We build packing machines for small contract packers, whose staff now open cartons and add leaflets by hand. They need one line that erects flat cartons, carries them past the packers on a belt and lays two cards on each.

1. Volume: 30 lines a year.
2. Cartons: glued sleeves whose bottoms lock without glue, by a notched flap, two side flaps and a tongue. The first carton is 170 long, 200 wide and 50 mm high. The range we want is 120 to 300 long, 90 to 230 wide, 30 to 80 high, weighing 20 to 150 g.
3. Rate: at least 500 cartons an hour. One fill of blanks, each about 1 mm thick when flat, lasts an hour.
4. Cards: one at each of two places, on top of the moving carton. They are at least 80 mm long, 60 to 140 mm wide and up to 2.5 mm thick.
5. Belt: surface at 700 mm, within 10, to suit the packing tables. It carries 20 kg, with 1 m of open belt after the second card.
6. Room: 4.0 m long, 1.6 m deep, 2.2 m high.
7. Mass: at most 700 kg. Two people must be able to push the erector into place on a level floor.
8. Supplies: 220 V single phase, 490 W; air at 0.6 to 0.8 MPa.
9. Safety: nobody reaches moving tools; stops at the belt and at the controls; a reset alone starts nothing.
10. Upkeep: the customer's fitter has hand tools only. Wearing parts come from catalogues.
11. Works cost: about 24,000 dollars a line.

Our shop and its regular suppliers cover casting, moulding, welding, turning, printing, sheet work, forging, milling, extrusion, sawing, routing, plating and painting, and all usual motion and air components.

## Design

**From flat sleeve to locked carton in 7.2 seconds**

1. **Time and loads.** 500 an hour leaves 7.2 s a carton. The planned steps of pick, open and carry, fold, lock and eject add up to 5.95 s. The lock pusher, at 200 mm/s, needs 0.15 s more over its two strokes, so the sum is 6.1 s, or 590 an hour. A carton weighs at most 150 g, so suction, air cylinders and the machine's own moving masses set the forces.

2. **The erector reaches over the belt.** Its guard is 900 x 1,350 mm. Wholly behind the 440 mm conveyor, the line would be 1,790 mm deep, against 1,600 allowed. So a 900 x 630 cabinet stands behind the belt, and its deck reaches 643 mm forward over it. Four 20 mm props carry the deck on the conveyor's beams.

3. **Keep the weight at the back.** The overhang is about 825 x 643 x 15 mm. That is 21 kg in aluminium and 62 kg in steel, before cut-outs. The deck is therefore aluminium 6061, on a ground 19.7 mm steel top that covers only the cabinet.

4. **Take blanks from below.** Picking from the top would need a lift to raise the stack. From below, gravity feeds it and it can be refilled while running. From lips to rear guide top is 654 mm, more than the 500 blanks of an hour. A 32 mm guided cylinder gives 0.6 x 804 = 482 N upward. Four 30 mm cups at an assumed 0.06 MPa of vacuum hold about 170 N, so the cups are the limit.

5. **Open about the crease.** Cups pulling straight up would slip, because a point 19 mm from the crease moves 19 mm sideways as the panel turns upright. The arm's shaft therefore lies on the crease. Two 20 mm cups pull at most 38 N at 19 mm, or 0.7 N m; the arm's weight adds less than 0.2. The stepper gives 2.4 N m running.

6. **One servo, for the carry.** A rodless air cylinder costs less, but a servo lets the ramps be set so that the open carton stays on its cups. The carriage runs 320 mm on two size 15 rails. Carriage and arm are estimated at 8.4 kg; returning in 0.8 s at 500 mm/s takes 3.1 m/s², or 26 N. The 5:1 servo and 24-tooth pulley give 0.64 x 5 x 0.95 / 0.0191 = 159 N, and about 470 N at peak.

7. **Four folders, one pattern.** A cam shaft would be quick, but would need new cams for other cartons. Four 20 mm cylinders on like bases can be timed singly, are set by hand where the carton's size asks for it, and cost less than servos. Each pulls 158 N on a crank whose least lever is 16.7 mm: 2.6 N m, or about 37 N at a blade tip 72 mm out. A 25 mm guided cylinder then pushes the tongue home with up to 295 N, against two stops on the carton table.

8. **Down to the belt.** A rodless cylinder pushes the carton onto a stainless slide. It falls at 58 degrees and runs out at 30, about 4 mm above the belt, so the carton arrives moving forward.

**A belt that packers work beside**

9. **Conveyor.** Slotted beams and legs need no welding, and rails, boxes and brackets screw to their slots. The belt slides on steel beds. With 200 N of goods, half the belt's weight and friction of 0.3, the pull is about 66 N, or 2.7 N m at the roller; the 90 W gearmotor gives 10. Crowned rollers centre the belt, and two jack screws tension it.

10. **Cards by friction.** Suction arms would need axes and valves of their own. Three rubber belts drag out the lowest card under an adjustable gate. A 25 W gearmotor gives 1.3 N m / 0.023 m = 56 N; a 3 kg stack with friction of 1 needs 29. Narrow belts, running about twice as fast, draw the card clear. They grip it 65 mm after the gate, so an 80 mm card is caught before it leaves the gate. It then rides on the belts, under a guide arm, to a last nip. It must pass 161 mm between the nip arms.

**Hands, wires and air**

11. **Guard.** Steel mesh surrounds the tools, clear lids close the top and sheets close the floor in front of the cabinet. Hatch, cabinet door and blank stack are all watched. A safety relay drops two contactors and dumps the air. The belt and feeder motors have a further contactor that only Start closes. The air doesn't wait for Start yet: its dump valve is wired straight to the safety relay.

12. **Leads.** The carriage's motor cable, four vacuum hoses and switch lead roll in one loop of about 52 mm radius between two clamps. Each cylinder has two hoses and a switch lead. Switchgear sits on one removable board behind the door.

**Making 30 a year**

- No piece justifies a mould or die. Sheet parts are laser-cut and bent, the thick steel top and the deck plasma-cut, and the clear lids routed; the folder bases then get reamed and milled dowel holes.
- Profiles, tubes and rods are sawn. The cabinet and guard are welded and powder-coated.
- Rollers and shafts are turned; clamps and bearing blocks are milled from aluminium.
- Both rail seats in the deck are milled in one set-up, which keeps them parallel.
- Stack guides, chute and card guides are stainless, since board rubs on them; the pushing pads are acetal.
- Motors, cylinders, guide rails, belts, bearings, cups, valves and controls are bought.

**Putting it together**

1. Build the conveyor legs and beams, then rollers, beds, belt, drive and lane.
2. Press both bearings onto each feeder roller at the bench, by their inner rings. Slide the rollers into the left plates, add the belts, lip, hold-down, wedge and gate, close with the right plates and set each head on its stand.
3. Weld and coat the cabinet; fit switchgear and panels. Set the chute walls and deck props on the conveyor, then fit the steel top, and the deck with pick cylinder and slide already under it.
4. Add carriage, folders and ejector, then guard, magazine and lids.
5. Fit the rear panel, connect cables and hoses, and test every stop.

For service, the belt has a pinned lace joint, the hatch opens over the folders, and screws and clamp levers release the settings.

**Check against the brief**

- Volume: met; no piece needs tooling of its own.
- First carton: met by the settings; locking to be tested.
- Carton range: widths of 90 to 230 are within the settings, but the change parts for them are still to be drawn. Lengths over 170 are missed, because chute and lane pass only 230 mm over the top flaps. Heights over 53 are missed at the guard. So conveyor, chute and lane must widen by 130 mm, which the room's depth allows, and the guard over the folders must rise by 27. The cabinet stands only 40 mm behind the conveyor, so it must move back, and the deck's reach and the carriage's stroke grow, by the same 130. I sized these for the first carton. Weights are to be tested.
- Rate: 590 an hour by the timed steps, without ramps or time to build up vacuum; to be tested with real board. The longer stroke keeps this time at 500 x 450 / 320 = 703 mm/s, which takes 37 N of the servo's 159.
- One hour's blanks: met for room, 654 mm. Pulling a blank from under a full stack is to be tested. Loading means reaching 1.9 m, so a firm step comes with the line, bought and not drawn below.
- Cards: met for size, from 70 mm long, up to 3 mm thick and under 161 mm wide; single feeding and landing on the carton to be tested.
- Belt: surface at 702 mm, met. 20 kg, met on drive torque. Open belt, met: 1,129 mm from the last feeder to the end sensor.
- Room: met at 3,453 x 1,401 x 1,962 mm with the door shut; 3,493 long with the take-up fully out. The longer belt and wider conveyor asked for in this list make it 3,713 x 1,531, still met. Opening the cabinet door adds 534 mm, and 4,247 is missed, so the door must become two leaves of half the width.
- Mass: 480 + 70 + 2 x 35 = 620 kg estimated, met as it stands. This list's changes, the step among them, have 80 kg to spare; to be weighed with them.
- Pushing into place: the castors are rated at 300 kg each, and the front two carry most, an estimated 170 kg each. Rolling at an assumed 3% takes 480 x 9.81 x 0.03 = 141 N, met for two people. The rear chute wall and the deck props must be off the conveyor meanwhile, because the slide and a screw head under the deck hang lower than their tops. Standing firm meanwhile is missed: off the conveyor the erector tips at an estimated 10 degrees, and so does a feeder; the longer deck lowers the erector's angle. That is the price of the overhang and of feeder legs set close to the belt. Nobody should stand beside that: cabinet and feeders need outriggers forward under the belt, their length to be worked out from the weighed centres of mass. None of the changes that this list leaves open is in the model below yet; all of them hold up its release.
- Supplies: 220 V, met. Power is 300 + 90 + 4 x 25 = 490 W by the gearmotors' rated output, and their losses come on top: missed at full load. So the gearmotors must be smaller, drawing at most 190 W together; the belt's has 10 N m for 2.7, and each feeder's 56 N for 29. In proportion that is 24 + 4 x 13 = 76 W of output, so they must reach 40% efficiency, to be checked in the catalogue. Air is regulated to 0.6 MPa, met for a supply above that; at a supply of just 0.6 the tools get slightly less, to be tested.
- Safety: two stops, met. A separate Start for the motors, met; for the air, missed: a reset lets it back in, and a cylinder left part way could move, so the dump valve's feed must also pass a relay that only Start closes. Reach through the 22 mm mesh openings is missed: ISO 13857 asks for 120 mm behind them, and the carriage's tow arm passes 93 mm from the right mesh. So the openings must shrink to 10 mm, which need 25. Reach up the chute from the belt is missed: an arm's 850 mm outreaches the 475 mm slide, and a side folder's crank is nearer still, so a low tunnel over the belt must keep its mouth 850 mm from every tool. The nearer feeder leaves it only about 650, so both feeders must move 220 mm down the belt, and the conveyor grow as much.
- Upkeep: met for belts, cups, gate rings, cylinders and motors, which are catalogue parts changed with hand tools. Wear strips and acetal pads that only we could make would miss it, so they are plain enough for the fitter to saw, drill and tap on site, from catalogue HDPE bar 20 x 10 and acetal plate 16 and 30 thick: met. Pressed-on bearings would need a press, so we stock them ready pressed on their rollers, or with their shafts and blocks, which hand tools can change: met. The belt's drive roller is stocked with both take-up plates on, because its 35 mm bearings can't pass their 30 mm holes.
- Cost: not costed, so the 24,000 dollars aren't shown; parts and hours, with this list's changes, must be priced before release. One servo, air folders, bought profile and tool-free processes serve it.
- Weak spot: a stalled lock pusher loads the carriage with 295 N, above the servo's continuous 159 but below its peak. So the pusher needs a regulator of its own, set to at most 159 / 491 = 0.32 MPa, and locking must be tested with that push.

design.py (build123d, millimetres) builds the pieces and their assembly, and ends with product, the parts list, where each made piece names the folder of its shop programs. Its other words: bodies: what moves as one, the first standing still; joins: how the copies of a body hold; joints: a tree, each at 0 in the pose drawn; flexible: thin and springy; stops: copies that meet at the end of a range; loops: pins that close a linkage; couples: gears, screws, belts and cables; springs: their two ends; cables: drawn only; order: each copy with the way it comes from, and how far; show: about six seconds of the product at work; carries: the load of its use; yearly: how many are made in a year; spec: the ratings, loads, sizes and flows of such a product; drives: what moves each axis; tools: tool points with their payload. Part 1 of 7:

FILE: design.py
"""Carton erecting and card feeding line: a pneumatic carton erector, a belt conveyor and two friction feeders."""
from collections import defaultdict
from contextlib import contextmanager
from math import atan2, cos, degrees, hypot, pi, radians, sin, sqrt, tan

from build123d import *


def span(width, middle=0):
    return middle - width / 2, middle + width / 2


def grid(xs, ys, zs=(0,)):
    return [(x, y, z) for x in xs for y in ys for z in zs]


def square(pitch, z=0):
    return grid(span(pitch), span(pitch), [z])


def polar(radius, angle, z=0):
    return radius * cos(radians(angle)), radius * sin(radians(angle)), z


def shifted(points, x=0, y=0, z=0):
    return [tuple(Vector(p) + Vector(x, y, z)) for p in points]


LEFT, RIGHT, FRONT, BACK, DOWN, UP = (Vector(v) for v in ((-1, 0, 0), (1, 0, 0), (0, -1, 0), (0, 1, 0), (0, 0, -1), (0, 0, 1)))
ORIGIN = [(0, 0, 0)]
SIDES = (-1, 1)

# Standard parts
CLEAR = {3: 3.4, 4: 4.5, 5: 5.5, 6: 6.6, 8: 9, 10: 11, 12: 13}  # ISO 273 clearance holes
PITCH = {3: 0.5, 4: 0.7, 5: 0.8, 6: 1, 8: 1.25, 10: 1.5, 12: 1.75, 16: 2}  # ISO 261
CAP_HEAD = {3: 5.5, 4: 7, 5: 8.5, 6: 10, 8: 13, 10: 16}  # ISO 4762
BUTTON_HEAD = {4: (7.6, 2.2), 5: (9.5, 2.75), 6: (10.5, 3.3)}  # ISO 7380
SUNK_HEAD = 2.24  # ISO 10642, times the thread's size
HEXAGON = {4: (7, 3.2), 5: (8, 4.7), 6: (10, 5.2), 8: (13, 6.8), 10: (16, 8.4), 12: (18, 10.8), 16: (24, 14.8)}  # ISO 4032
BOLT_HEAD = {6: 4, 8: 5.3}  # ISO 4017
THIN_NUT = {8: 4, 10: 5, 12: 6}  # ISO 4035
PLUG_GRIP = 0.06  # ribs of a plastic plug, drawn as squeezed from 0.8 over
WASHER = {4: (4.3, 9, 0.8), 6: (6.4, 12, 1.6)}  # ISO 7089
KEY, KEY_DEPTH, HUB_KEYWAY = (5, 25), 3, 2.3  # DIN 6885 A: width and length; depth in the shaft; depth in the hub
LUG_THICK, LUG_REACH, EARTH_STUD = 2, 20, (8, 1, 12)  # the stud: flange, its height, top
GLAND_HIGH = 14
BEARINGS = {"6001": (12, 17.1, 28, 8), "6202": (15, 21.4, 35, 11), "698": (8, 11.5, 19, 6),
        "626": (6, 10.2, 19, 6)}  # bore, inner ring, outside, width
DOWEL, SET_COLLAR = (5, 16), (22, 12)  # ISO 2338 m6, in H7 holes; DIN 705 A 12
LEAD_IN = 0.5
END_FLOAT = 0.6  # of a roller between its bearing seats; a sawn spacer may be 0.3 short
TRAVEL = 50  # a piece's usual way to its place
SLIP = 0.1  # play of a clamp bore on its bright bar

# Slotted aluminium profile, 40 series with 8 mm slots
PROFILE, PROFILE_CORNER, PROFILE_CORE = 40, 2, 6.8
HALF = PROFILE / 2
SLOT_HALF = [(4.1, -1), (4.1, 3.5), (10, 3.5), (10, 8.5), (7, 11)]  # half width, depth
CORNER_VOID, BEAM_VOID = (5, 15.5), (32, 15)
SLOT_NUT = (7.8, 16, 3.5, 8)  # width, length, lip, depth
SLOT_SCREW = {2: 10, 3: 12, 4: 12, 5: 12, 6: 16, 8: 16, 10: 20, 12: 20, 15: 25}  # M6 length by grip
GUSSET, GUSSET_WIDTH, GUSSET_WALL, GUSSET_RIB, GUSSET_HOLE = 40, 36, 4, 2.5, 24

# HTD 5M belts and M12 sensors
BELT_WIDTH, BELT_THICK, PULLEY_FLANGE, PULLEY_HUB = 15, 1.7, 1.5, 10  # the thickness is that of the belt's back
BELT_PITCH, BELT_TOOTH = 5, 2.1
SENSOR_D, SENSOR_LENGTH, SENSOR_NOSE = 12, 50, 16

PULLEY_SCREW = BELT_WIDTH / 2 + 1 + PULLEY_FLANGE + PULLEY_HUB / 2
KEY_MIDDLE = PULLEY_SCREW + 2 - KEY[1] / 2  # from the belt, toward the hub

# Air supply
AIR, AIR_MOST = 0.6, 0.8  # MPa

# Conveyor: x from its left end, y from the front beam's face
LENGTH, WIDTH, BEAM_TOP, BEAM_START = 3200, 440, 700, 140
BEAM_Y, BEAM_Z, BEAM_BOTTOM = (HALF, WIDTH - HALF), BEAM_TOP - PROFILE, BEAM_TOP - 2 * PROFILE
BEAM_SLOTS = span(PROFILE, BEAM_Z)
INSIDE, MIDDLE = WIDTH - 2 * PROFILE, WIDTH / 2
LEG_X, LEG_BOTTOM, LOWER_TIE, UPPER_TIE = (400, 2780), 40, 115, 475
CONVEYOR_FOOT = (12, 50, 14, 75)  # thread, pad, its height, top
ROLLER_X, ROLLER_D, ROLLER_WALL, ROLLER_FACE = (45, 3150), 80, 3, 294
CROWN_D, CROWN_LENGTH = 79, 70  # both rollers taper to their ends, which keeps the belt in the middle
PLUG_RIM, PLUG_SPIGOT, STUB_SHOULDER, JOURNAL = 4, 10, 20, 15
BELT, BELT_PLY = 280, 2
END_PLATE, TAKE_UP = 8, (5, 40)  # roller and motor slide in, and out by 1.3% of the centres
TAKE_UP_OUTLINE, TAKE_UP_SLOTS = ((-58, 245), (-62, 32)), (115, 195)
IDLER_OUTLINE, IDLER_SCREWS = ((-110, 45), (-38, 38)), (-90, -55)
HOUSING_D, HOUSING_LENGTH, HOUSING_EYE = 58, 20, 30
HOUSING_HOLES = [polar(23.5, a) for a in (60, 180, 300)]
JACK_BLOCK, JACK_OFFSET = (25, 40, 76), 7
BED_START, BED_LENGTH, BED_WIDTH, BED_THICK = 95, 1500, 340, 2
BED_HOLES = grid((235, 845, 1455), span(316))
MEMBER_WIDTH, MEMBER_THICK, MEMBER_LEG = 40, 4, 32
MOTOR_AT, MOTOR_FRAME, MOTOR_BOLTS, MOTOR_SHAFT = (290, 545), 90, 73.5, 38  # 90 frame, 104 bolt circle
MOTOR_PLATE, MOTOR_HANGERS = 6, grid(span(70, -30), [z - MOTOR_AT[1] for z in BEAM_SLOTS])
DRIVE_PULLEY, DRIVE_Y = 46.6, WIDTH + 20  # 30 teeth
DRIVE_CENTRES = hypot(MOTOR_AT[0] - ROLLER_X[0], MOTOR_AT[1] - BEAM_Z)
DRIVE_WAY = Vector(ROLLER_X[0] - MOTOR_AT[0], 0, BEAM_Z - MOTOR_AT[1]).normalized()
COVER_WIDTH, COVER_DEPTH, COVER_END, COVER_THICK = 70, 46, 34, 1.5
COVER_HOLES = [(45, 0, 0), (85, 0, 0)]  # along the belt from the motor
POST_X, POST_D, POST_HIGH = {-1: (730, 1548, 2262), 1: (628, 1732, 2328)}, 16, 128
FOOT_BLOCK, FOOT_HOLES = (56, 32, 15), grid(span(40), [0])
CLAMP_BLOCK, CLAMP_OFFSET = ((-18, 32), (-13, 13), (-14, 14)), 18
LANE, LANE_Z, LANE_ROD_D, LANE_ROD = (88, 322), 754, 12, 150
RAIL_THICK, FRONT_RAIL, REAR_RAIL = 6, 30, 20
RAIL_START, RAIL_KNEE, FLARE, FLARE_ANGLE, FLARE_RADIUS = {-1: 215, 1: 65}, 2430, 175, 12, 40
STRIP_THICK, STRIP_GAP, FLARE_SCREWS = 10, 5, (30, 140)
STRIP_SCREWS = (90, 300, 525, 750, 975, 1200, 1420, 1675, 1935, 2160, 2390)  # close enough that a warm strip can't bow
EYE_X, EYE_TAB, EYE_REACH = {300: 1, 1420: -1, 1935: -1, 2390: -1}, (24, 2), 21  # 1: above the rail; -1: below it
END_EYE_KNEE, END_EYE_TILT, END_EYE_REACH = 24, 45, 22  # the eye at the lane's end looks down on the carton's top
STOP_BOX, STOP_LID, STOP_WALL, STOP_AT = (72, 80, 34), 16, 3, (1675, 650)
STOP_SCREWS, STOP_HOLES = grid(span(56), span(64)), grid(span(26), [BEAM_SLOTS[1] - STOP_AT[1]])
WHITE_BOX, WHITE_LID, WHITE_WALL, WHITE_AT = (120, 160, 148), 27, 3, (62, 355)
WHITE_HOLES, WHITE_SCREWS = grid([HALF - WHITE_AT[0]], span(110)), grid(span(104), span(144))
WHITE_GLANDS = {1: ((280, 20), (305, 20)), -1: ((355, 50), (350, 95))}  # x, y on its top and underside
STOP_GLAND = (-8, 25)  # from its middle, and from the beam
LINE_BOX, LINE_BOX_Y, LINE_BOX_HOLES = (150, 70, 55), 200, grid(span(170), [0])
SWITCH_X, HANGER_THICK, SWITCH_Y, HANGER_SCREWS = 285, 5, (-18, 19), grid((-32, -14), [0])
SWITCH_HANGER = [(-42, -HANGER_THICK / 2), (11, -HANGER_THICK / 2), (40, -139), (92, -139)]
SWITCH_Z = BEAM_BOTTOM + SWITCH_HANGER[3][1] + HANGER_THICK / 2
SWITCH_OUTLINE, SWITCH_HOLES = [(50, 0), (93, 0), (93, 85), (32, 85)], grid((64, 84), [0])

# Feeders: x from the middle of each, y from the gate, z from the top of the base plate
FEEDER_X, GATE_Y, FEEDER_Z = (1532, 2047), 545, 796  # nip and lip reach over the rear rail
STAND_X, STAND_Y, STAND_BAR, STAND_BAR_Z, STAND_FEET = span(230), (-70, 335), 480, 75, span(424)  # the front legs stand under the nose
STAND_RAIL_Y, STAND_TIE_Z, STAND_FOOT = (-135, 355), 120, (12, 60, 16, 185)
FEEDER_BASE, BASE_THICK = (span(270), (-128, 273)), 6
STAND_TOP = FEEDER_Z - BASE_THICK - PROFILE
CHEEK, MAIN_INSIDE = 12, 206
NOSE_INSIDE = MAIN_INSIDE - 2 * CHEEK
MAIN_OUTLINE = [(-27, 0), (225, 0), (225, 99), (30, 99), (-8, 135), (-8, 259), (-50, 259), (-50, 108), (-68, 102), (-68, 80), (-27, 80)]
NOSE_OUTLINE = [(-245, 0), (-28, 0), (-28, 104), (-105, 104), (-225, 75), (-245, 75)]
FEED_IDLER, FEED_DRIVE, DISCHARGE, NOSE_LOWER, NOSE_UPPER = (0, 42), (145, 42), (-65, 42), (-228, 28), (-228, 52)  # the pinch takes cards from 70 long
TOWER_RODS, WEDGE_ROD, HOLD_ROD, TOWER_ROD_D, HOLD_ROD_D = [(-30, 180), (-30, 237)], (195, 84), (-180, 71), 15, 12
WEDGE_HOLES = [(WEDGE_ROD[0] + shift, WEDGE_ROD[1]) for shift in (-40, -20, 0, 18)]  # for cards of other lengths
LAP_SCREWS = [(-56, 91), (-38, 91)]
# The upper nose roller hangs in a frame that swings on the hold-down rod; its weight presses it on the belts with 5 N
NIP_OUTLINE, NIP_ARM, NIP_PLAY = [(-242, 38.5), (-218, 38.5), (-168, 60), (-168, 84), (-222, 84), (-242, 64)], 10, 0.5
NIP_INSIDE, NIP_TIE, NIP_TIE_D, NIP_SWING = NOSE_INSIDE - 2 * (NIP_ARM + NIP_PLAY), (-211, 73), 16, 8
LIP_BAR, LIP_SCREW, LIP_HOLES, LIP_WIDTH = ((-240, -220), (1, 13)), (-230, 7), span(80), 115
LIP_PATH = [(-220, 0.25), (-248, 0.25), (-285, -22)]
BASE_SCREWS, BASE_BOLTS, RAIL_SINK = (-15, 205), (-115, 235), 11
DRUM_D, DRUM_LAND, FEED_FACE, DISCHARGE_FACE, ROLLER_NECK, DRIVE_TAIL, DRIVE_FLAT = 40, 43, 120, 96, 16, 25, 5
FEED_BELTS, FEED_BELT = (-45, 0, 45), (20, 3)  # where; width, thickness
NOSE_BELTS, NOSE_PITCH, NOSE_BELT, NOSE_WHEEL = (3, 5), 18, (10, 2), (22, 12)
GEARHEAD, GEARHEAD_LENGTH, GEARHEAD_BOLTS, FEED_MOTOR, OUTPUT_SLEEVE = 70, 85, 58, 105, (24, 32)  # 70 frame, 82 bolt circle
RATING_PLATE = (44, 50, 0.5)  # length, angle round the motor, thickness
OUTPUT_GEAR = (44, 8)
COLUMN, LIFT_D, LIFT_SHOULDER, LIFT_TOP, GATE_LIFT = (span(24), (-45, 18), (154, 269)), 12, 262, 305, 7
GATE_GAP, GATE_RING, GATE_DRUM, GATE_GROOVES = 0.3, (29, 3.5), (33.5, 24), (-8.1, -2.7, 2.7, 8.1)
GATE_Z = FEED_IDLER[1] + DRUM_D / 2 + FEED_BELT[1] + GATE_GAP + GATE_RING[0] / 2 + GATE_RING[1]
FORK, FORK_GAP = (span(38), span(36), (74, 129)), 104
GATE_SPRING, KNOB = (16, 1.4, 35), (32, 54)  # outside, wire, free length; diameter, height
KNOB_FLANGE, KNOB_NECK, KEEPER, KEEPER_HOLES = (22, 5), (14, 14), (span(34), (-45, 14), 13), grid([0], (-37, -25))
STACK_PLATE, STACK_TOPS, STACK_SCREWS = (32, 5, 100), (406, 318), (200, 255)
HOLDER, HOLDER_X, GUIDE_SCREWS = (16, (-45, 0), (108, 278)), ((-36, 36), (-62, 92)), [(-9, 130), (-9, 260)]
GUIDE_THICK, GUIDE_Y, GUIDE_BOTTOM, GUIDE_TOPS = 3, (-19, 24, 115), 70, (399, 511)
WEDGE_OUTLINE, WEDGE_WIDTH = [(120, 67), (213, 67), (213, 112), (120, 70)], 40
# The hold-down arm rides on the card by its wheels, and its sole leads cards and leaflets up to 3 thick down into the nip
HOLD_TOP, HOLD_WIDTH, HOLD_EYE, HOLD_PLAY, HOLD_SWING = 84, 26, -135, 0.2, 3.5
HOLD_OUTLINE = [(-214, 48), (-58, 68.5), (-52, 76), (-52, HOLD_TOP), (-186, HOLD_TOP), (-214, 53)]
HOLD_WHEEL = (DISCHARGE[0], DISCHARGE[1] + DRUM_D / 2 + NOSE_BELT[1] + BEARINGS["626"][2] / 2)
THUMB_STUD, CONTROLLER, CONTROLLER_Y, CONTROLLER_HOLES = 12, (100, 120, 46), 35, grid(span(70), [0])
DUCT, DUCT_WALL, DUCT_X, DUCT_Z = 40, 2, (1470, 2420), 365
DUCT_SCREWS = (FEEDER_X[0] + STAND_X[1], FEEDER_X[1] + STAND_X[0], FEEDER_X[1] + STAND_X[1])

# Erector cabinet and guard, in the conveyor's frame
CABINET_X, CABINET_Y, FRAME_BOTTOM, DECK_TOP, DECK_THICK = (2505, 3405), (480, 1110), 120, 990, 15
TUBE, TUBE_WALL, TUBE_CORNER, CAP_THICK = 60, 6, 8, 10
DECK_UNDER = DECK_TOP - DECK_THICK
TOP_THICK, TOP_GROUND = 19.7, 0.3  # the cabinet's roof is the bed of the deck: 20 plate with a ground top
TOP_UNDER = DECK_UNDER - TOP_THICK
FRAME_TOP = TOP_UNDER - 2
POSTS_X, POSTS_Y = (CABINET_X[0] + TUBE / 2, CABINET_X[1] - TUBE / 2), (CABINET_Y[0] + TUBE / 2, CABINET_Y[1] - TUBE / 2)
OPEN_X, OPEN_Y = (CABINET_X[0] + TUBE, CABINET_X[1] - TUBE), (CABINET_Y[0] + TUBE, CABINET_Y[1] - TUBE)
CABINET_MID = (sum(CABINET_X) / 2, sum(CABINET_Y) / 2)
FOOT_PLATE, CASTOR_OFFSET, CABINET_FOOT = (195, 15), 135, (16, 85, 32, 150)
CASTOR_WHEEL, CASTOR_TRAIL = (75, 30), 22
FLOOR_Z, FLOOR_THICK = 169, 3
PANEL_THICK, PANEL_Z, PANEL_INSET, PANEL_MARGIN = 2, (170, 925), 18, 10
PANEL_SPAN = (POSTS_X[1] - POSTS_X[0] - 2 * PANEL_INSET, POSTS_Y[1] - POSTS_Y[0] - 2 * PANEL_INSET)
NICHE, NICHE_AT, NICHE_DEPTH, NICHE_HOSE = (330, 260), (30, 730), 110, (-120, -90)  # x of a side panel runs toward the front
AIR_HOLES = grid(span(110, 10), [45])
SIDE_GLANDS = [("Feeder gland", 16, (-5, 300)), ("Feeder gland", 16, (30, 300)), ("Sensor gland", 12, (65, 300))]  # one to each cable
SCREEN_AT, SCREEN, SCREEN_CUT, SCREEN_HOLES = (0, 790), (220, 166, 6), (192, 138, 30), grid(span(206), span(152))
BUTTONS, ISOLATOR_AT, MAINS_GLAND = grid((-135, -45, 45, 135), [640]), (-320, 790), (-320, 240)  # x of the rear panel runs to the left
DOOR_GAP, DOOR_DEPTH, HINGE_Z, HINGE, LOCK_AT, LOCK_D = 1, 16, (270, 825), (12, 30, 6), (590, 550), 19
GASKET = (15, 20)  # width and free height; the shut door squeezes it by a quarter
HINGE_AXIS = (CABINET_X[1] + 8, POSTS_Y[1] - PANEL_INSET + PANEL_MARGIN + 7)
KEEPER_X, KEEPER_PLATE, DOOR_SWITCH = 3395, (28, (-45, 110), 4), (14, 80)
LATCH_PLAY, SWITCH_GAP = 0.5, 2.5  # of the lock's tongue; between the door and its switch, which sees 4
LOCK_BACK = KEEPER_X - CABINET_X[1] - DOOR_GAP - DOOR_DEPTH - LATCH_PLAY
SWITCH_NOSE = CABINET_X[1] + DOOR_GAP + DOOR_DEPTH - PANEL_THICK - SWITCH_GAP - KEEPER_X
EARTH_Z, NICHE_HOLE, PLUG, PLUG_AT = 260, 26, (52, 125), (3130, 1230)
UPRIGHT_X, BOARD_Z, BOARD_THICK, BOARD_WIDTH, BOARD_BOLTS = 3170, (195, 895), 4, 490, (230, 860)
BOARD_PITCH = OPEN_Y[1] - OPEN_Y[0] - TUBE
DIN_Z, DIN_LENGTH, DIN_HOLES = (790, 610, 265), 400, span(380)  # EN 60715 top-hat rail 35 x 7.5
TRUNK_Z, TRUNK, TRUNK_HOLES, TRUNK_PITCH = (695, 530), (440, 40, 50), span(360), 11
SERVO_DRIVE, STEPPER_DRIVE, DRIVE_AT, EARTH_AT = (45, 150, 135), (35, 110, 75), ((120, 415), (20, 415)), (-150, 415)
GUARD_Y, GUARD_HIGH, GUARD_TUBE, GUARD_WALL = (-240, CABINET_Y[1]), 230, 20, 2
GUARD_BORDER, GUARD_FRAME, GUARD_RECESS, MESH_PITCH, MESH_WIRE = 20, 3, 2, 25, 3
GUARD_SPAN = (CABINET_X[1] - CABINET_X[0] - 2 * GUARD_TUBE, GUARD_Y[1] - GUARD_Y[0] - 2 * GUARD_TUBE)
GUARD_TAB, GUARD_TABS = (36, 30, 5), [(0, 600), (0, 840), (1, -70), (1, 400), (1, 840)]  # left or right, y
GUARD_TOP = DECK_TOP + GUARD_HIGH
CURTAIN, CURTAIN_Y, CURTAIN_HOLES, CURTAIN_PAD = (200, 18, 22), 987, grid(span(180), [0]), 5
GUARD_FLOOR, FLOOR_GAP, FLOOR_WAY = 2, 0.5, (2977, -190)  # sheets close the guard from below, in front of and beside the deck
# Clear lids shut the guard's whole top; x from its middle
LID_THICK, LID_GAP, LID_LAP, LID_BAR, LID_BAR_Y = 5, 1.5, 8, (40, 6), (290, 865)
LID_HOLES, LID_ROWS, LID_LEDGE, LEDGE_HOLES = (-390, -175, -85, 185, 265, 390), span(20), (700, 20), (-330, 0, 330)
THROAT_THICK, THROAT_PLAY = 10, 3  # the lid under the magazine passes only the blank, which shuts it from 11 above
HATCH_Y, HATCH_LIP, HINGE_BAR_Y, LID_HINGE_X = 20, 15, 32, span(600)
LID_HINGE, LID_HINGE_HOLES = (50, 28, 4, 10), grid(span(30), [17])  # width, leaf, its thickness, knuckle
LID_SWITCH, LID_SWITCH_Y, LID_SWITCH_GAP = (16, 56, 13), -150, 3

# Erector mechanism: the origin is on the deck, under the corner of the carton's bottom and side creases at the magazine
DATUM = Vector(3070, 412, DECK_TOP)
CARTON_W, CARTON_H, BLANK_Y = 200, 50, (-40, 228)  # the size that the tooling is set for
# The settings reach these widths and heights; blades, lock pad and throat lid are change parts. This line's guard takes cartons to 53 high.
# The magazine holds cartons 120 to 300 long, but this line's chute and lane pass 230 over the top flaps, which is a length of 170.
WIDTHS, HEIGHTS = (90, 230), (30, 80)
TABLE_Z, TRANSFER, CENTRE_X = 104, 320, -CARTON_W / 2
DECK_FRONT, DECK_STEP, DROP_WINDOW = -575, -490, ((-470, -210), (-332, -82))
FRONT_WAY, REAR_WAY, WAY_D, WAY_SLOT = (114, -472), (-100, 490), 50, (230, 453, 140)  # cable ways: two holes; a slot's x, y and length
DECK_EARTH, BED_BOLTS, MEMBRANE = (215, 200), grid((-215, 55), (110, 470)), 5
PROPS, PROP_D = [(-18, -392), (52, -392), (-3, 8), (67, 8)], 20
CHUTE_X, CHUTE_THICK, CHUTE_HOLES = (2615, 2950), 2, (30, 167.5, 305)
FRONT_CHEEK, REAR_CHEEK = [(2, 1), (45, 1), (80, 38), (28, 222), (6, 232)], [(438, 1), (395, 1), (334, 35), (334, 250)]  # y, height over the beams
# The slide takes the carton at the table's edge, between close walls, and runs out at 30 degrees 4 above the belt
SLIDE_PATH, SLIDE_RADIUS, SLIDE_Y = [(-212, 93), (-424, -245), (-490, -283)], 150, (-323, -89)
SLIDE_WALL = [(-212, 82), (-421, -251), (-455, -270), (-455, -20), (-337, -20), (-260, 100), (-212, 100)]
SLIDE_BRACKET, SLIDE_HOLES = (-140, 4), grid([-160], (-290, -120))  # its right edge and thickness
CHUTE_BAR, CHUTE_BAR_HOLES = ((-544, -270), (-392, -352), (-45, -15)), grid((-460, -330), [-372])
# Pick
PICK_AT, PICK_BORE, PICK_STROKE, PICK_TOP = (CENTRE_X, 198), 32, 150, 9
PICK_GAP, PICK_SEAL = 5, 7  # round the cylinder in the deck; the foam in it, free
PICK_BODY, PICK_BOLTS, PICK_PLATE_BOLTS = (112, 48, 188), grid(span(42), [24], (-60, -130)), grid(span(90), span(26))
PICK_HANGER, HANGER_HOLES = 6, grid([-160], span(70, PICK_AT[1]))
TOOL_GAP, TOOL_PLATE = 10, 12
HEAD_Z, HEAD_THICK, HEAD_OUTLINE = PICK_TOP + TOOL_GAP + TOOL_PLATE, 8, (span(92, CENTRE_X), (36, 256))
PICK_CUPS, CUP_SLOT = grid(span(60, CENTRE_X), (58, 118)), 16
LONG_STEM, SHORT_STEM, STEM_THREAD, CUP_HIGH = 65, 26, 16, 10
FITTING = (8.5, 18, 8)  # push-in elbow for 4 mm tube: diameter, reach, and where the tube ends
CUP_PROUD, CUP_PRESS = 1, 3  # of the holding cups over the table; of the picking cups into the lowest blank
PICK_REST = HEAD_Z + HEAD_THICK + LONG_STEM  # level with the table, so that the blank lies flat on the holding cups
# Transfer
RAIL_X, RAIL_Y, RAIL_PITCH, RAIL_SECTION = (-180, 20), (-312, 448), 60, (15, 15)  # size 15 profile rail
RAIL_SEAT, SEAT_WIDTH, SEAT_RUN_OUT = 3, 20, 10  # both seats are milled in one set-up
SEAT_X = (RAIL_X[0] + (SEAT_WIDTH - RAIL_SECTION[0]) / 2, RAIL_X[1])  # the left rail lies against its seat's shoulder, and the right one is set from it
OVERTRAVEL = 5  # from each end of the working stroke to its buffer
RAIL_HOLES = [RAIL_Y[0] + 20 + RAIL_PITCH * k for k in range(13)]
RUNNER, RUNNER_Y, RUNNER_HOLES = (34, 61, 28), (48, 388), square(26)
CARRIAGE_THICK, CARRIAGE_X, CARRIAGE_Y, FORK_X, FORK_Y = 15, (-202, 42), (2, 478), (-152, -48), 28
CARRIAGE_Z = RUNNER[2] - RAIL_SEAT
CARRIAGE_TOP = CARRIAGE_Z + CARRIAGE_THICK
TABLE_THICK, TABLE_END, TABLE_EDGE, TINE_X = 8, 338, -4, (-177, -26)
MIDDLE_TINE, TINE_PLAY = (16, 136), 3  # width and tip; it carries a narrow carton over the pick's window
TABLE_POSTS, HOLD_CUPS = grid(TINE_X, (152, 315)), grid([TINE_X[1]], (36, 100))
BACK_STOP, BACK_STOP_PLAY, BACK_STOP_Y = (24, 10, 22), 0.5, (185, 290)  # diameter, height to the cone, top; its slot
SERVO_AT, IDLER_AT, SERVO_PULLEY, BELT_Z = (155, 618), (155, -27), 37, 20  # 24 teeth
SERVO, SERVO_Z, SERVO_HOLES = (60, 170), 47, square(49.5)  # 60 flange, 50 pilot, 70 bolt circle, 14 shaft
SERVO_GEARHEAD, SERVO_RATIO, SERVO_TORQUE, PULLEY_PITCH_R = 73, 5, (0.64, 1.9), 24 * 5 / (2 * pi)  # torque: rated and peak
SERVO_HAT, HAT_THICK, HAT_FEET = [(-78, 2), (-42, 2), (-42, SERVO_Z - 2), (42, SERVO_Z - 2), (42, 2), (78, 2)], 4, grid(span(132), span(44))
HAT_FLANGE = [(36, SERVO_Z - 2), (44, SERVO_Z - 2), (44, 3)]
TOW_Y, TOW_X, TOW_THICK, TOW_BOLTS = span(40, 348), (-30, 237), 8, grid((-15, 30), span(20, 348))
LOOP_X, LOOP_CLAMP, LOOP_BORE, LOOP_BOLTS, LOOP_RISER = 214, (42, 30, 33), 13.5, grid(span(26), [0]), 57  # DIN 3015 group 2
LOOP_Y = (288, sum(TOW_Y) / 2)  # the fixed clamp and the moving one
CLAMP_X, CLAMP_PLATE, BELT_SQUEEZE = (120, SERVO_AT[0] - SERVO_PULLEY / 2 - BELT_THICK), (35, 10), 0.2  # the toothed plate's width and thickness
CLAMP_BOLTS, CLAMP_SCREWS = grid([127], span(30, 348)), grid([CLAMP_X[1]], span(12, 348), span(25, BELT_Z))
BUFFER, BUFFER_POST, BUFFER_X = (20, 15), (20, 56), 60
BUFFER_FACES = (TOW_Y[0] - TRANSFER - OVERTRAVEL, TOW_Y[1] + OVERTRAVEL)
# Front limit, home and rear limit: the tow arm's edge is over a limit switch's middle half way to the buffer
LIMITS, LIMIT_TIP = grid([92], (BUFFER_FACES[0] + OVERTRAVEL / 2, TOW_Y[0] + SENSOR_D / 2, BUFFER_FACES[1] - OVERTRAVEL / 2)), CARRIAGE_TOP - 1
# Opening arm
ARM_X, ARM_Y, ARM_THICK, ARM_CUPS, ARM_BOLTS = (4, 34), (26, 383), 8, grid([19], (48, 112)), grid([22], (360, 376))
ARM_DROP = SHORT_STEM - CUP_PROUD
ARM_TOP = TABLE_Z - ARM_DROP
HUB_Y, ARM_BLOCK_Y = (353, 383), 425
STEPPER, STEPPER_HOLES, STEPPER_MOUNT, MOUNT_BOLTS = (57, 112), square(47.14), (60, 45), grid(span(44), [448])  # NEMA 23
COUPLING, COUPLING_Y, STEPPER_FLAT = (25, 30), 434, 3.5
ARM_PILOT = 2  # the rear bearing stands out of its block, and centres it in the stepper mount
HOME_BLOCK, HOME_BOLTS = ((-26, -14), (250, 290), (CARRIAGE_TOP, 86)), grid([-20], span(24, 270))
HOME_Y, HOME_STOP_Y, HOME_Z, HOME_SWITCH, HOME_GAP = 260, 280, ARM_TOP - ARM_THICK / 2, (8, 35), 1  # switch and stop screw face the arm's edge
# Folders: x of a folder points into the carton, y forward along the open flap, z along its shaft
BLOCK, BLOCK_LENGTH, BLOCK_SEAT, BLOCK_HOLES = 36, 37.5, 32, square(27)
BLOCK_BORE = BEARINGS["6001"][2] - 0.02  # N7
FOLD_OUT, FOLD_AHEAD = 28, 22  # a shaft from its crease: the open blade clears the flap by 5, the closed one the bottom by 2
SIDE_OUT, SIDE_AHEAD, HUB_SEAT = 44, 38, 32  # the same for a side folder, whose crank and rod end stay 6 in front of the falling carton
FOLD_RANGE, FOLD_FLARE, CRANK_R, CRANK_Z = 100, 10, 26, (42, 56)
FOLD_BORE, FOLD_ROD, FOLD_STROKE = 20, 8, 40  # ISO 6432
ROD_SHOULDER, ROD_THREAD, REAR_EYE = 95 + FOLD_STROKE, 20, 16  # its XC, AM and EW
CYLINDER_CAP, CYLINDER_NOSE = (27, 12, 111), (22, 20)  # diameter, from, to; diameter, length
FOLDER_BASE, FOLDER_THICK, FOLDER_BOLTS = ((-36, 18), (-18, 213)), 8, grid([3], (85, 145))
FOLDER_DOWELS = grid([-12], (80, 180))  # locate the two folders that are not set for the carton's size
DOWEL_SLOT = (DOWEL[0] + 0.05, 2)  # width and travel; the dowel nearer the shaft places the base, the far one only aims it
CRANK_PIN = polar(CRANK_R, 180 + FOLD_RANGE / 2 - FOLD_FLARE)
PIN_AT_REST = polar(CRANK_R, 180 + FOLD_RANGE / 2)
PIVOT = (PIN_AT_REST[0], 198)  # 178 from pin to pin when drawn in, and 218 when out
CRANK_OUTLINE = [(16, -12), (16, 16), (-4, 16), (-29, -8), (-29, -26), (-10, -26)]
EYE_WIDTH, EYE_D, ROD_END, ROD_END_HEAD = 12, 8, 36, (24, 9)  # ISO 12240-4 K, M8
EYE_Z = CRANK_Z[1] + EYE_WIDTH / 2
POST_TOP = EYE_Z - REAR_EYE / 2
STOP_BLOCK, STOP_AT_XY, STOP_Z, STOP_BOLTS, STOP_SINK = (35, 12, 52), (-17, 42), 46, grid(span(22), [0]), 14
BLADE_SEAT, BLADE_THICK, BLADE_SCREWS = 16, 4, (-5, 9)
BLADE_OUTLINE = [(-10, 42), (26, 42), (26, 4), (70, 4), (70, 23), (40, 23), (40, 53), (70, 53), (70, 72), (-10, 72)]
SIDE_BLADE = (-10, SIDE_OUT + 20), span(16, TABLE_Z + 15 - FOLDER_THICK)  # a short, low finger, which the tongue's shoulders pass
SIDE_HUB_Z = span(24, sum(SIDE_BLADE[1]) / 2)
FOLD_Y, SIDE_Y, STUD_DEEP = -TRANSFER - FOLD_AHEAD, -TRANSFER - SIDE_AHEAD, 17.2
SETTING_SLOT = -WIDTHS[1] - SIDE_OUT + FOLDER_BOLTS[0][0], -WIDTHS[0] / 2 + 2  # in the deck, for left folder and centre stand
LOCK_BODY, LOCK_BORE, LOCK_STROKE, LOCK_FRONT, LOCK_PAD = (92, 42, 113), 25, 75, -453, (24, 16, 50)  # the pad ends 14 past the crease: 39 degrees
LOCK_Z, LOCK_BOLTS, LOCK_PAD_BOLTS = TABLE_Z + CARTON_H / 2, [(-46, 13, -20), (-46, -13, -68)], grid(span(13), [0])
STAND_FACE, UPRIGHT_THICK, UPRIGHT, HEIGHT_TRAVEL = CENTRE_X - LOCK_BODY[0] / 2, 8, ((-535, -414), (8, 222)), [h - CARTON_H for h in HEIGHTS]
FINGER_NOTCH = (16, 28)  # depth and height; in the upright, for the left finger when it is set for narrow cartons
STAND_FOOT_PLATE, STAND_BOLTS = ((-156, -50), (-540, -410)), [(CENTRE_X, SIDE_Y - y, 0) for _, y, _ in FOLDER_BOLTS]
# Ejector
EJECT_AT, EJECT_BORE, EJECT_STROKE, SLIDER, END_CAP, EJECT_BARS = (80, -222, TABLE_Z + 100), 20, 250, (60, 62, 36), 15, span(46)
EJECT_PAD, PAD_BOLTS, GALLOWS_THICK, GALLOWS_LEG, GALLOWS_BOLTS = (30, 60, 77), grid([0], span(30)), 12, (135, 205), (150, 190)
GALLOWS_Y = EJECT_AT[1] + SLIDER[1] / 2 + 3
CAP_X = (EJECT_AT[0] - EJECT_STROKE - SLIDER[0] / 2 - END_CAP / 2, EJECT_AT[0] + SLIDER[0] / 2 + END_CAP / 2)
CAP_BOLTS = grid(CAP_X, [GALLOWS_Y], span(20, EJECT_AT[2]))
VALVE_PITCH, VALVE_PORTS = 16.5, (12, 24)
VALVES, VALVES_AT, VACUUM, VACUUM_AT = (80, 150, 66), (212, -325), (24, 80, 52), ((-100, 390), (280, 600))
# Magazine
SHELF, SHELF_Z, SHELF_THICK = ((-384, 194), (-100, 438)), 278, 12
SHELF_WINDOW = [(-258, -50), (-232, -50), (-232, -65), (94, -65), (94, 370), (-258, 370)]
GUIDE_TRAVEL, GUIDE_TONGUE = 80, 110  # of the brackets, for narrow cartons; the guides' width in the window
SHELF_TOP, SHELF_POSTS, SHELF_POST_D = SHELF_Z + SHELF_THICK, grid((-245, 115), (-64, 418)), 25
LIP_Z = PICK_REST + PICK_STROKE - CUP_PRESS
GUIDE_X, STACK_GUIDE, STACK_GUIDE_TOPS, GUIDE_FLANGE, GUIDE_FLARE = -174, (155, 4), (945, 905), (450, 26), (16, 26)
GUIDE_SLOTS, GUIDE_RODS, SLIDE_ROD_D, GUIDE_ROD = (14, 74, 495), [(0, 418), (-62, 339), (62, 339)], 12, 310
BRACKET_OUTLINE, BRACKET_THICK, BRACKET_Y, BRACKET_BOLTS = [(-95, 0), (98, 0), (98, 152), (-20, 152), (-95, 100)], 20, (-72, 383), span(80)
COLLAR, COLLAR_SPIGOT, COLLAR_PLAY = (32, 18), 20, 0.5  # three welded rods go through three collars
STACK_ROD, STACK_ROD_TOP, STACK_ROD_Y, ARM_Z, SIDE_ARM = 12, 940, (28, 178), 373, 258
CLAMP_BAR, CLAMP_BAR_BOLTS = ((94, 114), (-2, 208), 112), grid([104], (13, 73, 133, 193))
LEFT_ROD_Y, LEFT_FOOT, LEFT_FOOT_BOLT = 5, (186, 36, 8), -272
LIP, LIP_OFFSET, LIP_SCREW_Z = (12, 2, 5), 45, 16  # width, thickness, toe
LEVER_STUD = 24
STACK_SENSOR, STACK_SENSOR_AT, JUNCTION, JUNCTION_AT = (26, 60, 42), (128, 292), (36, 60, 38), (-325, -62)
JUNCTION_LEAD = (SHELF_POSTS[0][0] - 6, 36)  # where it comes up through the left lid
STACK_SENSOR_AIM = -42  # turned to look at the stack's rear corner

# Cables and hoses
BLACK_LEAD = "black rubber"
PALE_LEAD = "#cfd2cf plastic"
BLUE_HOSE = "#2a6fc8 plastic"
CLEAR_HOSE = "#d8dde2 plastic"
EARTH_WIRE = "#9ab42c plastic"
LIVE_WIRE = "#7a4426 plastic"
CONTROL_WIRE = "#24409a plastic"
BEND = 3.5  # least bend radius, in diameters
WIRE_D, EARTH_D, LOOM_D, SIGNAL_D, HOSE_D, VACUUM_D, MOTOR_D, POWER_D = 2.5, 3.5, 5, 3.5, 6, 4, 7, 8
MAINS_D, FEEDER_LEAD_D = 9, 7  # 3 x 1.5 and 3 x 0.75 mm2
LOOP_SEATS = [(-3.2, 0), (4.7, 0.4), (3.3, -3.3), (2.7, 3.9), (-0.5, -4.7), (-1, 4.8)]  # the stepper's cable, four hoses and the home switch's lead
BEAM_RUN = (PROFILE + 12, BEAM_BOTTOM + 16)  # y, z of the leads behind the front beam
BUNDLE_D, BEND_OF_BUNDLE = 16, 56
BUNDLE_HANGS = [(2974, -196, 1035), (2982, -182, 930), (3050, -14, 720), (3020, -14, 635), (2932, -14, 580), (2818, -14, 564), (2715, -14, 575)]
RISER_X, UNDER_DECK, HOSE_Z = 292, -122, 100  # from the erector's origin


# ---- Features

def block(x, y, z, mode=Mode.ADD):
    """A box between two limits on each axis."""
    with Locations((min(x), min(y), min(z))):
        Box(abs(x[1] - x[0]), abs(y[1] - y[0]), abs(z[1] - z[0]), align=Align.MIN, mode=mode)


def boss(d, points, way, length, mode=Mode.ADD):
    with Locations(*[Plane(p, z_dir=way) for p in points]):
        Cylinder(d / 2, length, align=(Align.CENTER, Align.CENTER, Align.MIN), mode=mode)


def drill(d, points, way, depth):
    """Holes; one of a thread's nominal size is tapped."""
    boss(d, points, way, depth, Mode.SUBTRACT)


def countersink(size, points, way, depth):
    with Locations(*[Plane(p, z_dir=-way) for p in points]):
        CounterSinkHole(CLEAR[size] / 2, SUNK_HEAD * size / 2, depth, 90)


def lead_in(d, points, way):
    """The chamfer at a bore's mouth."""
    with Locations(*[Plane(p, z_dir=way) for p in points]):
        Cone(d / 2 + LEAD_IN, d / 2, LEAD_IN, align=(Align.CENTER, Align.CENTER, Align.MIN), mode=Mode.SUBTRACT)


def on(place, points):
    return [(place * Pos(p)).position for p in points]


def outline(points, radius=0, plane=Plane.XY):
    with BuildSketch(plane) as sketch:
        with BuildLine():
            Polyline(*points, close=True)
        make_face()
        if radius:
            fillet(sketch.vertices(), radius)
    return sketch.sketch


def panel(x, y, radius=0, plane=Plane.XY):
    return outline([(x[0], y[0]), (x[1], y[0]), (x[1], y[1]), (x[0], y[1])], radius, plane)


def slots(width, length, points, angle=0, plane=Plane.XY):
    with BuildSketch(plane) as sketch:
        with Locations(*[p[:2] for p in points]):
            SlotCenterToCenter(length, width, rotation=angle)
    return sketch.sketch


def hexagon(flats, z=0):
    with BuildSketch(Plane.XY.offset(z)) as sketch:
        RegularPolygon(flats / 2, 6, major_radius=False)
    return sketch.sketch


def turned(steps):
    """Half the section of a round piece, from its corners as (diameter, z)."""
    return outline([(d / 2, z) for d, z in steps], plane=Plane.XZ)


def shaft_section(steps):
    """Half the section of a solid shaft from (diameter, from, to), its ends chamfered."""
    corners = [corner for d, low, high in steps for corner in ((d, low), (d, high))]
    (d0, z0), (d1, z1) = corners[0], corners[-1]
    return turned([(0, z0), (d0 - 2 * LEAD_IN, z0), (d0, z0 + LEAD_IN), *corners[1:-1], (d1, z1 - LEAD_IN), (d1 - 2 * LEAD_IN, z1), (0, z1)])


def folded(path, thick, plane=Plane.XY, radius=None):
    """The section of a sheet or bar bent along its middle line; radius is the inner one."""
    middle = (radius or (thick if thick < 3 else 1.5 * thick)) + thick / 2
    path = [Vector(p) for p in path]
    ways = [(b - a).normalized() for a, b in zip(path, path[1:])]
    with BuildSketch(plane) as sketch:
        with BuildLine():
            for side in SIDES:
                across = [UP.cross(way) * side * thick / 2 for way in ways]
                last = path[0] + across[0]
                for k, corner in enumerate(path[1:-1]):
                    turn = radians(ways[k].get_angle(ways[k + 1]))
                    start, end = corner - ways[k] * middle * tan(turn / 2) + across[k], corner + ways[k + 1] * middle * tan(turn / 2) + across[k + 1]
                    Line(last, start)
                    TangentArc(start, end, tangent=ways[k])
                    last = end
                Line(last, path[-1] + across[-1])
            for end, way in ((path[0], ways[0]), (path[-1], ways[-1])):
                Line(end - UP.cross(way) * thick / 2, end + UP.cross(way) * thick / 2)
        make_face()
    return sketch.sketch


def keyway(d, middle, side=BACK):
    """In a shaft along z."""
    extrude(slots(KEY[0], KEY[1] - KEY[0], [(0, middle)], 90, Plane.XZ.offset(side.Y * (KEY_DEPTH - d / 2))), d, dir=side, mode=Mode.SUBTRACT)


def glands(d, points, way):
    """The cable glands of a bought box, for cables of that diameter."""
    for point in points:
        with BuildSketch(Plane(point, z_dir=way)) as sketch:
            RegularPolygon(d / 2 + 5, 6, major_radius=False)
        extrude(sketch.sketch, 5)
    boss(d + 8, points, way, GLAND_HIGH)
    drill(d, points, way, GLAND_HIGH)


def round_two(a, d_a, b, d_b, plane=Plane.XY):
    """The outline that wraps two circles."""
    a, b = Vector(a), Vector(b)
    way = (b - a).normalized()
    lean = (d_a - d_b) / 2 / (b - a).length
    one, two = (way * lean + UP.cross(way) * side * sqrt(1 - lean**2) for side in SIDES)
    with BuildSketch(plane) as sketch:
        with BuildLine():
            for normal in (one, two):
                Line(a + normal * d_a / 2, b + normal * d_b / 2)
            ThreePointArc(a + one * d_a / 2, a - way * d_a / 2, a + two * d_a / 2)
            ThreePointArc(b + one * d_b / 2, b + way * d_b / 2, b + two * d_b / 2)
        make_face()
    return sketch.sketch


def endless_belt(a, d_a, b, d_b, thick, width):
    with BuildPart() as part:
        extrude(round_two(a, d_a + 2 * thick, b, d_b + 2 * thick), width / 2, both=True)
        extrude(round_two(a, d_a, b, d_b), width / 2, both=True, mode=Mode.SUBTRACT)
    return part.part


def profile_section(cells):
    """40 x 40 with one cell, 40 x 80 with two."""
    centres = [(k - (cells - 1) / 2) * PROFILE for k in range(cells)]
    mouths = [((side * HALF, y), side * 90 + 180) for y in centres for side in SIDES] + [((0, cells * HALF), 0), ((0, -cells * HALF), 180)]
    with BuildSketch() as sketch:
        Rectangle(PROFILE, cells * PROFILE)
        chamfer(sketch.vertices(), PROFILE_CORNER / 2)
        for mouth, angle in mouths:
            with Locations(mouth):
                Polygon(*[(w, -d) for w, d in SLOT_HALF[::-1]], *[(-w, -d) for w, d in SLOT_HALF], align=None, rotation=angle, mode=Mode.SUBTRACT)
        with Locations(*[(0, y) for y in centres]):
            Circle(PROFILE_CORE / 2, mode=Mode.SUBTRACT)
        with GridLocations(2 * CORNER_VOID[1], 2 * (CORNER_VOID[1] + centres[-1]), 2, 2):
            Rectangle(CORNER_VOID[0], CORNER_VOID[0], mode=Mode.SUBTRACT)
        if cells > 1:
            Rectangle(*BEAM_VOID, mode=Mode.SUBTRACT)
    return sketch.sketch


def box_section(size, wall, radius):
    with BuildSketch() as sketch:
        RectangleRounded(size, size, radius)
        if radius > wall:
            RectangleRounded(size - 2 * wall, size - 2 * wall, radius - wall, mode=Mode.SUBTRACT)
        else:
            Rectangle(size - 2 * wall, size - 2 * wall, mode=Mode.SUBTRACT)
    return sketch.sketch


def tapped_rod(d, length, thread=0, ends=2):
    """A length of bright bar, tapped at one end or both."""
    with BuildPart() as part:
        boss(d, ORIGIN, UP, length)
        if thread:
            for z, way in ((0, UP), (length, DOWN))[:ends]:
                drill(thread, [(0, 0, z)], way, 3.5 * thread)
    return part.part


def threads(d, points, way, depth, male=False, pitch=None):
    """The threads of a piece, for the list of pieces."""
    return [{"male": male, "d": d, "pitch": pitch or PITCH[d], "from": tuple(Vector(p)), "to": tuple(Vector(p) + way * depth)} for p in points]


# ---- Standard parts

def make_cap_screw(d, length):
    with BuildPart() as part:
        boss(CAP_HEAD[d], ORIGIN, UP, d)
        boss(d, ORIGIN, DOWN, length)
        extrude(hexagon(0.8 * d, d), -d / 2, mode=Mode.SUBTRACT)
    return part.part


def make_button_screw(d, length):
    head, high = BUTTON_HEAD[d]
    with BuildPart() as part:
        revolve(turned([(0, -length), (d, -length), (d, 0), (head, 0), (head, high / 6), (d, high), (0, high)]), Axis.Z)
    return part.part


def make_countersunk_screw(d, length):
    with BuildPart() as part:
        revolve(turned([(0, -length), (d, -length), (d, d * (1 - SUNK_HEAD) / 2), (SUNK_HEAD * d, 0), (0, 0)]), Axis.Z)
    return part.part


def make_set_screw(d, length):
    with BuildPart() as part:
        revolve(turned([(0, -length), (0.75 * d, -length), (d, d / 8 - length), (d, 0), (0, 0)]), Axis.Z)
    return part.part


def make_hex_bolt(d, length):
    with BuildPart() as part:
        extrude(hexagon(HEXAGON[d][0]), BOLT_HEAD[d])
        boss(d, ORIGIN, DOWN, length)
    return part.part


def make_nut(d, high=None):
    with BuildPart() as part:
        extrude(hexagon(HEXAGON[d][0]), high or HEXAGON[d][1])
        Hole(d / 2)
    return part.part


def make_washer(d):
    bore, outside, thick = WASHER[d]
    with BuildPart() as part:
        boss(outside, ORIGIN, UP, thick)
        Hole(bore / 2)
    return part.part


def make_dowel():
    with BuildPart() as part:
        revolve(shaft_section([(DOWEL[0], 0, DOWEL[1])]), Axis.Z)
    return part.part


def make_bearing(number, ring):
    bore, inner, outside, width = BEARINGS[number]
    small, large = {"inner": (bore, inner), "outer": (inner + 0.2, outside), "whole": (bore, outside)}[ring]
    with BuildPart() as part:
        boss(large, ORIGIN, UP, width)
        Hole(small / 2)
    return part.part


def make_slot_nut():
    width, length, lip, depth = SLOT_NUT
    with BuildPart() as part:
        block(span(width), span(length), (-depth, -lip))
        boss(width, [(0, 0, -lip)], UP, lip - 1)
        Hole(3)
    return part.part


def make_corner_bracket():
    with BuildPart() as part:
        extrude(outline([(0, 0), (GUSSET, 0), (GUSSET, GUSSET_WALL), (GUSSET_WALL, GUSSET), (0, GUSSET)], plane=Plane.XZ), GUSSET_WIDTH / 2,
                both=True)
        block((GUSSET_WALL, GUSSET), span(GUSSET_WIDTH - 2 * GUSSET_RIB), (GUSSET_WALL, GUSSET), Mode.SUBTRACT)
        drill(CLEAR[6], [(GUSSET_HOLE, 0, 0)], UP, GUSSET_WALL)
        drill(CLEAR[6], [(0, 0, GUSSET_HOLE)], RIGHT, GUSSET_WALL)
    return part.part

def levelling_foot(thread, pad, pad_high, top):
    with BuildPart() as part:
        revolve(turned([(0, 0), (pad, 0), (pad, pad_high / 3), (1.5 * thread, pad_high), (thread, pad_high), (thread, top), (0, top)]), Axis.Z)
        extrude(hexagon(1.2 * thread, pad_high), thread / 2)
    return part.part


def timing_pulley(d, bore):
    """The belt runs about z = 0; the hub lies toward +z, its set screw over the keyway. Teeth are not drawn"""
    face = BELT_WIDTH / 2 + 1
    edge = face + PULLEY_FLANGE
    with BuildPart() as part:
        revolve(turned([(bore, -edge), (d + 7, -edge), (d + 7, -face), (d, -face), (d, face), (d + 7, face), (d + 7, edge), (bore + 16, edge),
                (bore + 16, edge + PULLEY_HUB), (bore, edge + PULLEY_HUB)]), Axis.Z)
        block((0, bore / 2 + HUB_KEYWAY), span(KEY[0]), (-edge, edge + PULLEY_HUB), Mode.SUBTRACT)
        drill(5, [(0, 0, PULLEY_SCREW)], RIGHT, d)
    return part.part


def barrel_sensor(nose=SENSOR_NOSE):
    """Its collar bears at z = 0, and it looks along -z."""
    with BuildPart() as part:
        boss(SENSOR_D, [(0, 0, -nose)], UP, SENSOR_LENGTH)
        extrude(hexagon(17), 4)
    return part.part


def make_photo_eye():
    return barrel_sensor()


def make_end_eye():
    return barrel_sensor()


def make_parallel_key():
    with BuildPart() as part:
        extrude(slots(KEY[0], KEY[1] - KEY[0], ORIGIN), KEY[0])
    return part.part


def make_earth_lug():
    with BuildPart() as part:
        extrude(round_two((0, 0), 12, (LUG_REACH - 2, 0), 4), LUG_THICK)
        Hole(WASHER[6][0] / 2)
    return part.part


def make_earth_stud():
    flange, high, top = EARTH_STUD
    with BuildPart() as part:
        boss(flange, ORIGIN, UP, high)
        boss(6, ORIGIN, UP, top)
    return part.part


# ---- Conveyor

def make_side_beam():
    with BuildPart() as part:
        extrude(profile_section(2), LENGTH - BEAM_START)
        drill(8, grid([0], span(PROFILE)), UP, 24)
    return part.part


def make_conveyor_leg():
    with BuildPart() as part:
        extrude(profile_section(1), BEAM_BOTTOM - LEG_BOTTOM)
        drill(CONVEYOR_FOOT[0], ORIGIN, UP, 50)
    return part.part


def make_cross_tie():
    with BuildPart() as part:
        extrude(profile_section(1), INSIDE)
    return part.part


def make_long_tie():
    with BuildPart() as part:
        extrude(profile_section(1), LEG_X[1] - LEG_X[0] - PROFILE)
    return part.part


def make_conveyor_foot():
    return levelling_foot(*CONVEYOR_FOOT)


def make_cross_member():
    end, middle = (INSIDE - MEMBER_THICK) / 2, -MEMBER_THICK / 2
    with BuildPart() as part:
        extrude(folded([(-end, -MEMBER_LEG), (-end, middle), (end, middle), (end, -MEMBER_LEG)], MEMBER_THICK, Plane.YZ, MEMBER_THICK),
                MEMBER_WIDTH / 2, both=True)
        drill(CLEAR[6], [(0, -INSIDE / 2, BED_THICK - HALF)], BACK, INSIDE)
        drill(4, [(0, y, 0) for _, y, _ in BED_HOLES[:2]], DOWN, MEMBER_THICK)
    return part.part


def make_slider_bed():
    with BuildPart() as part:
        extrude(panel((0, BED_LENGTH), span(BED_WIDTH), 3), BED_THICK)
        drill(CLEAR[4], BED_HOLES, UP, BED_THICK)
    return part.part


def make_roller_tube():
    length, bore = ROLLER_FACE - 2 * PLUG_RIM, ROLLER_D - 2 * ROLLER_WALL
    with BuildPart() as part:
        revolve(turned([(bore, 0), (CROWN_D, 0), (ROLLER_D, CROWN_LENGTH), (ROLLER_D, length - CROWN_LENGTH), (CROWN_D, length), (bore, length)]),
                Axis.Z)
    return part.part


def roller_end(shoulder, journal, key=None):
    """z = 0 is the roller's end face."""
    with BuildPart() as part:
        revolve(shaft_section([(ROLLER_D - 2 * ROLLER_WALL - 0.3, -PLUG_RIM - PLUG_SPIGOT, -PLUG_RIM), (CROWN_D, -PLUG_RIM, 0),
                (STUB_SHOULDER, 0, shoulder), (JOURNAL, shoulder, shoulder + journal)]), Axis.Z)
        if key:
            keyway(JOURNAL, key)
    return part.part


def make_idler_end():
    return roller_end((INSIDE - ROLLER_FACE) / 2 - END_PLATE - HOUSING_LENGTH, 13)


def make_drive_roller_end():
    return roller_end((INSIDE - ROLLER_FACE) / 2, 26)


def make_pulley_roller_end():
    return roller_end((INSIDE - ROLLER_FACE) / 2, DRIVE_Y + 2 * PULLEY_HUB - WIDTH + PROFILE, DRIVE_Y + KEY_MIDDLE - MIDDLE - ROLLER_FACE / 2)


def make_bearing_housing():
    _, _, seat, depth = BEARINGS["6202"]
    with BuildPart() as part:
        revolve(turned([(seat + 2 * LEAD_IN, 0), (HOUSING_D, 0), (HOUSING_D, HOUSING_LENGTH), (HOUSING_EYE, HOUSING_LENGTH), (HOUSING_EYE, depth),
                (seat, depth), (seat, LEAD_IN)]), Axis.Z)
        drill(CLEAR[5], HOUSING_HOLES, UP, HOUSING_LENGTH)
    return part.part


def take_up_slots(bolts):
    return slots(CLEAR[6], sum(TAKE_UP), shifted(bolts, x=(TAKE_UP[1] - TAKE_UP[0]) / 2))


def make_take_up_plate():
    with BuildPart() as part:
        extrude(panel(*TAKE_UP_OUTLINE, 3), END_PLATE)
        extrude(take_up_slots(grid(TAKE_UP_SLOTS, span(PROFILE))), END_PLATE, mode=Mode.SUBTRACT)
        drill(HOUSING_EYE, ORIGIN, UP, END_PLATE)
        drill(5, HOUSING_HOLES, UP, END_PLATE)
    return part.part


def make_idler_plate():
    with BuildPart() as part:
        extrude(panel(*IDLER_OUTLINE, 3), END_PLATE)
        drill(CLEAR[6], grid(IDLER_SCREWS, span(PROFILE)), UP, END_PLATE)
        drill(5, HOUSING_HOLES, UP, END_PLATE)
    return part.part


def make_jack_block():
    thick, wide, high = JACK_BLOCK
    with BuildPart() as part:
        extrude(panel((-HALF, wide - HALF - 1), span(high), 3), thick)
        drill(CLEAR[8], grid([0], span(PROFILE)), UP, thick)
        drill(8, [(JACK_OFFSET, 0)], UP, thick)
    return part.part


def make_conveyor_belt():
    return endless_belt((0, 0), ROLLER_D, (ROLLER_X[1] - ROLLER_X[0], 0), ROLLER_D, BELT_PLY, BELT)


def make_motor_plate():
    with BuildPart() as part:
        extrude(panel((-95, 58), (-52, BEAM_TOP - MOTOR_AT[1] - 5), 5), MOTOR_PLATE)
        roller = DRIVE_WAY.X * DRIVE_CENTRES, DRIVE_WAY.Z * DRIVE_CENTRES
        with Locations(Rot(0, 0, degrees(atan2(roller[1], roller[0])))):  # the back of the drive cover
            block((0, DRIVE_CENTRES + COVER_END + 4), span(COVER_WIDTH), (0, MOTOR_PLATE))
        drill(JOURNAL + 7, [roller], UP, MOTOR_PLATE)
        extrude(take_up_slots(MOTOR_HANGERS), MOTOR_PLATE, mode=Mode.SUBTRACT)
        drill(36, ORIGIN, UP, MOTOR_PLATE)
        drill(CLEAR[6], square(MOTOR_BOLTS), UP, MOTOR_PLATE)
        drill(5, [(DRIVE_WAY.X * s, DRIVE_WAY.Z * s) for s, _, _ in COVER_HOLES], UP, MOTOR_PLATE)
    return part.part


def make_conveyor_gearmotor():
    with BuildPart() as part:
        extrude(panel(span(MOTOR_FRAME), span(MOTOR_FRAME), 8), -75)
        boss(MOTOR_FRAME - 2, ORIGIN, DOWN, 215)
        boss(MOTOR_FRAME + 4, [(0, 0, -190)], DOWN, 55)
        block(span(50), (-MOTOR_FRAME / 2 - 25, -35), (-160, -100))
        boss(34, ORIGIN, UP, 4)
        drill(JOURNAL + 0.1, [(0, 0, 4)], DOWN, 34)
        drill(6, square(MOTOR_BOLTS), DOWN, 16)
    return part.part


def make_conveyor_motor_shaft():
    with BuildPart() as part:
        revolve(shaft_section([(JOURNAL, -30, MOTOR_SHAFT)]), Axis.Z)
        keyway(JOURNAL, DRIVE_Y + KEY_MIDDLE - WIDTH)
    return part.part


def make_drive_pulley():
    return timing_pulley(DRIVE_PULLEY, JOURNAL)


def make_drive_belt():
    return endless_belt((0, 0), DRIVE_PULLEY, (DRIVE_CENTRES, 0), DRIVE_PULLEY, BELT_THICK, BELT_WIDTH)


def make_cover_pillar():
    with BuildPart() as part:
        boss(12, ORIGIN, UP, COVER_DEPTH - COVER_THICK - MOTOR_PLATE)
        Hole(CLEAR[5] / 2)
    return part.part


def make_drive_cover():
    side, middle, rim = (COVER_WIDTH - COVER_THICK) / 2, -COVER_THICK / 2, MOTOR_PLATE + 7 - COVER_DEPTH
    ends = -COVER_END, DRIVE_CENTRES + COVER_END
    with BuildPart() as part:
        extrude(folded([(-side, rim), (-side, middle), (side, middle), (side, rim)], COVER_THICK, Plane.YZ.offset(ends[0])), ends[1] - ends[0])
        extrude(folded([(ends[0] - 3, rim), (ends[0] - 3, middle), (ends[1] + 3, middle), (ends[1] + 3, rim)], COVER_THICK, Plane.XZ),
                side - 1.5 * COVER_THICK, both=True)
        drill(CLEAR[5], COVER_HOLES, DOWN, COVER_THICK)
    return part.part
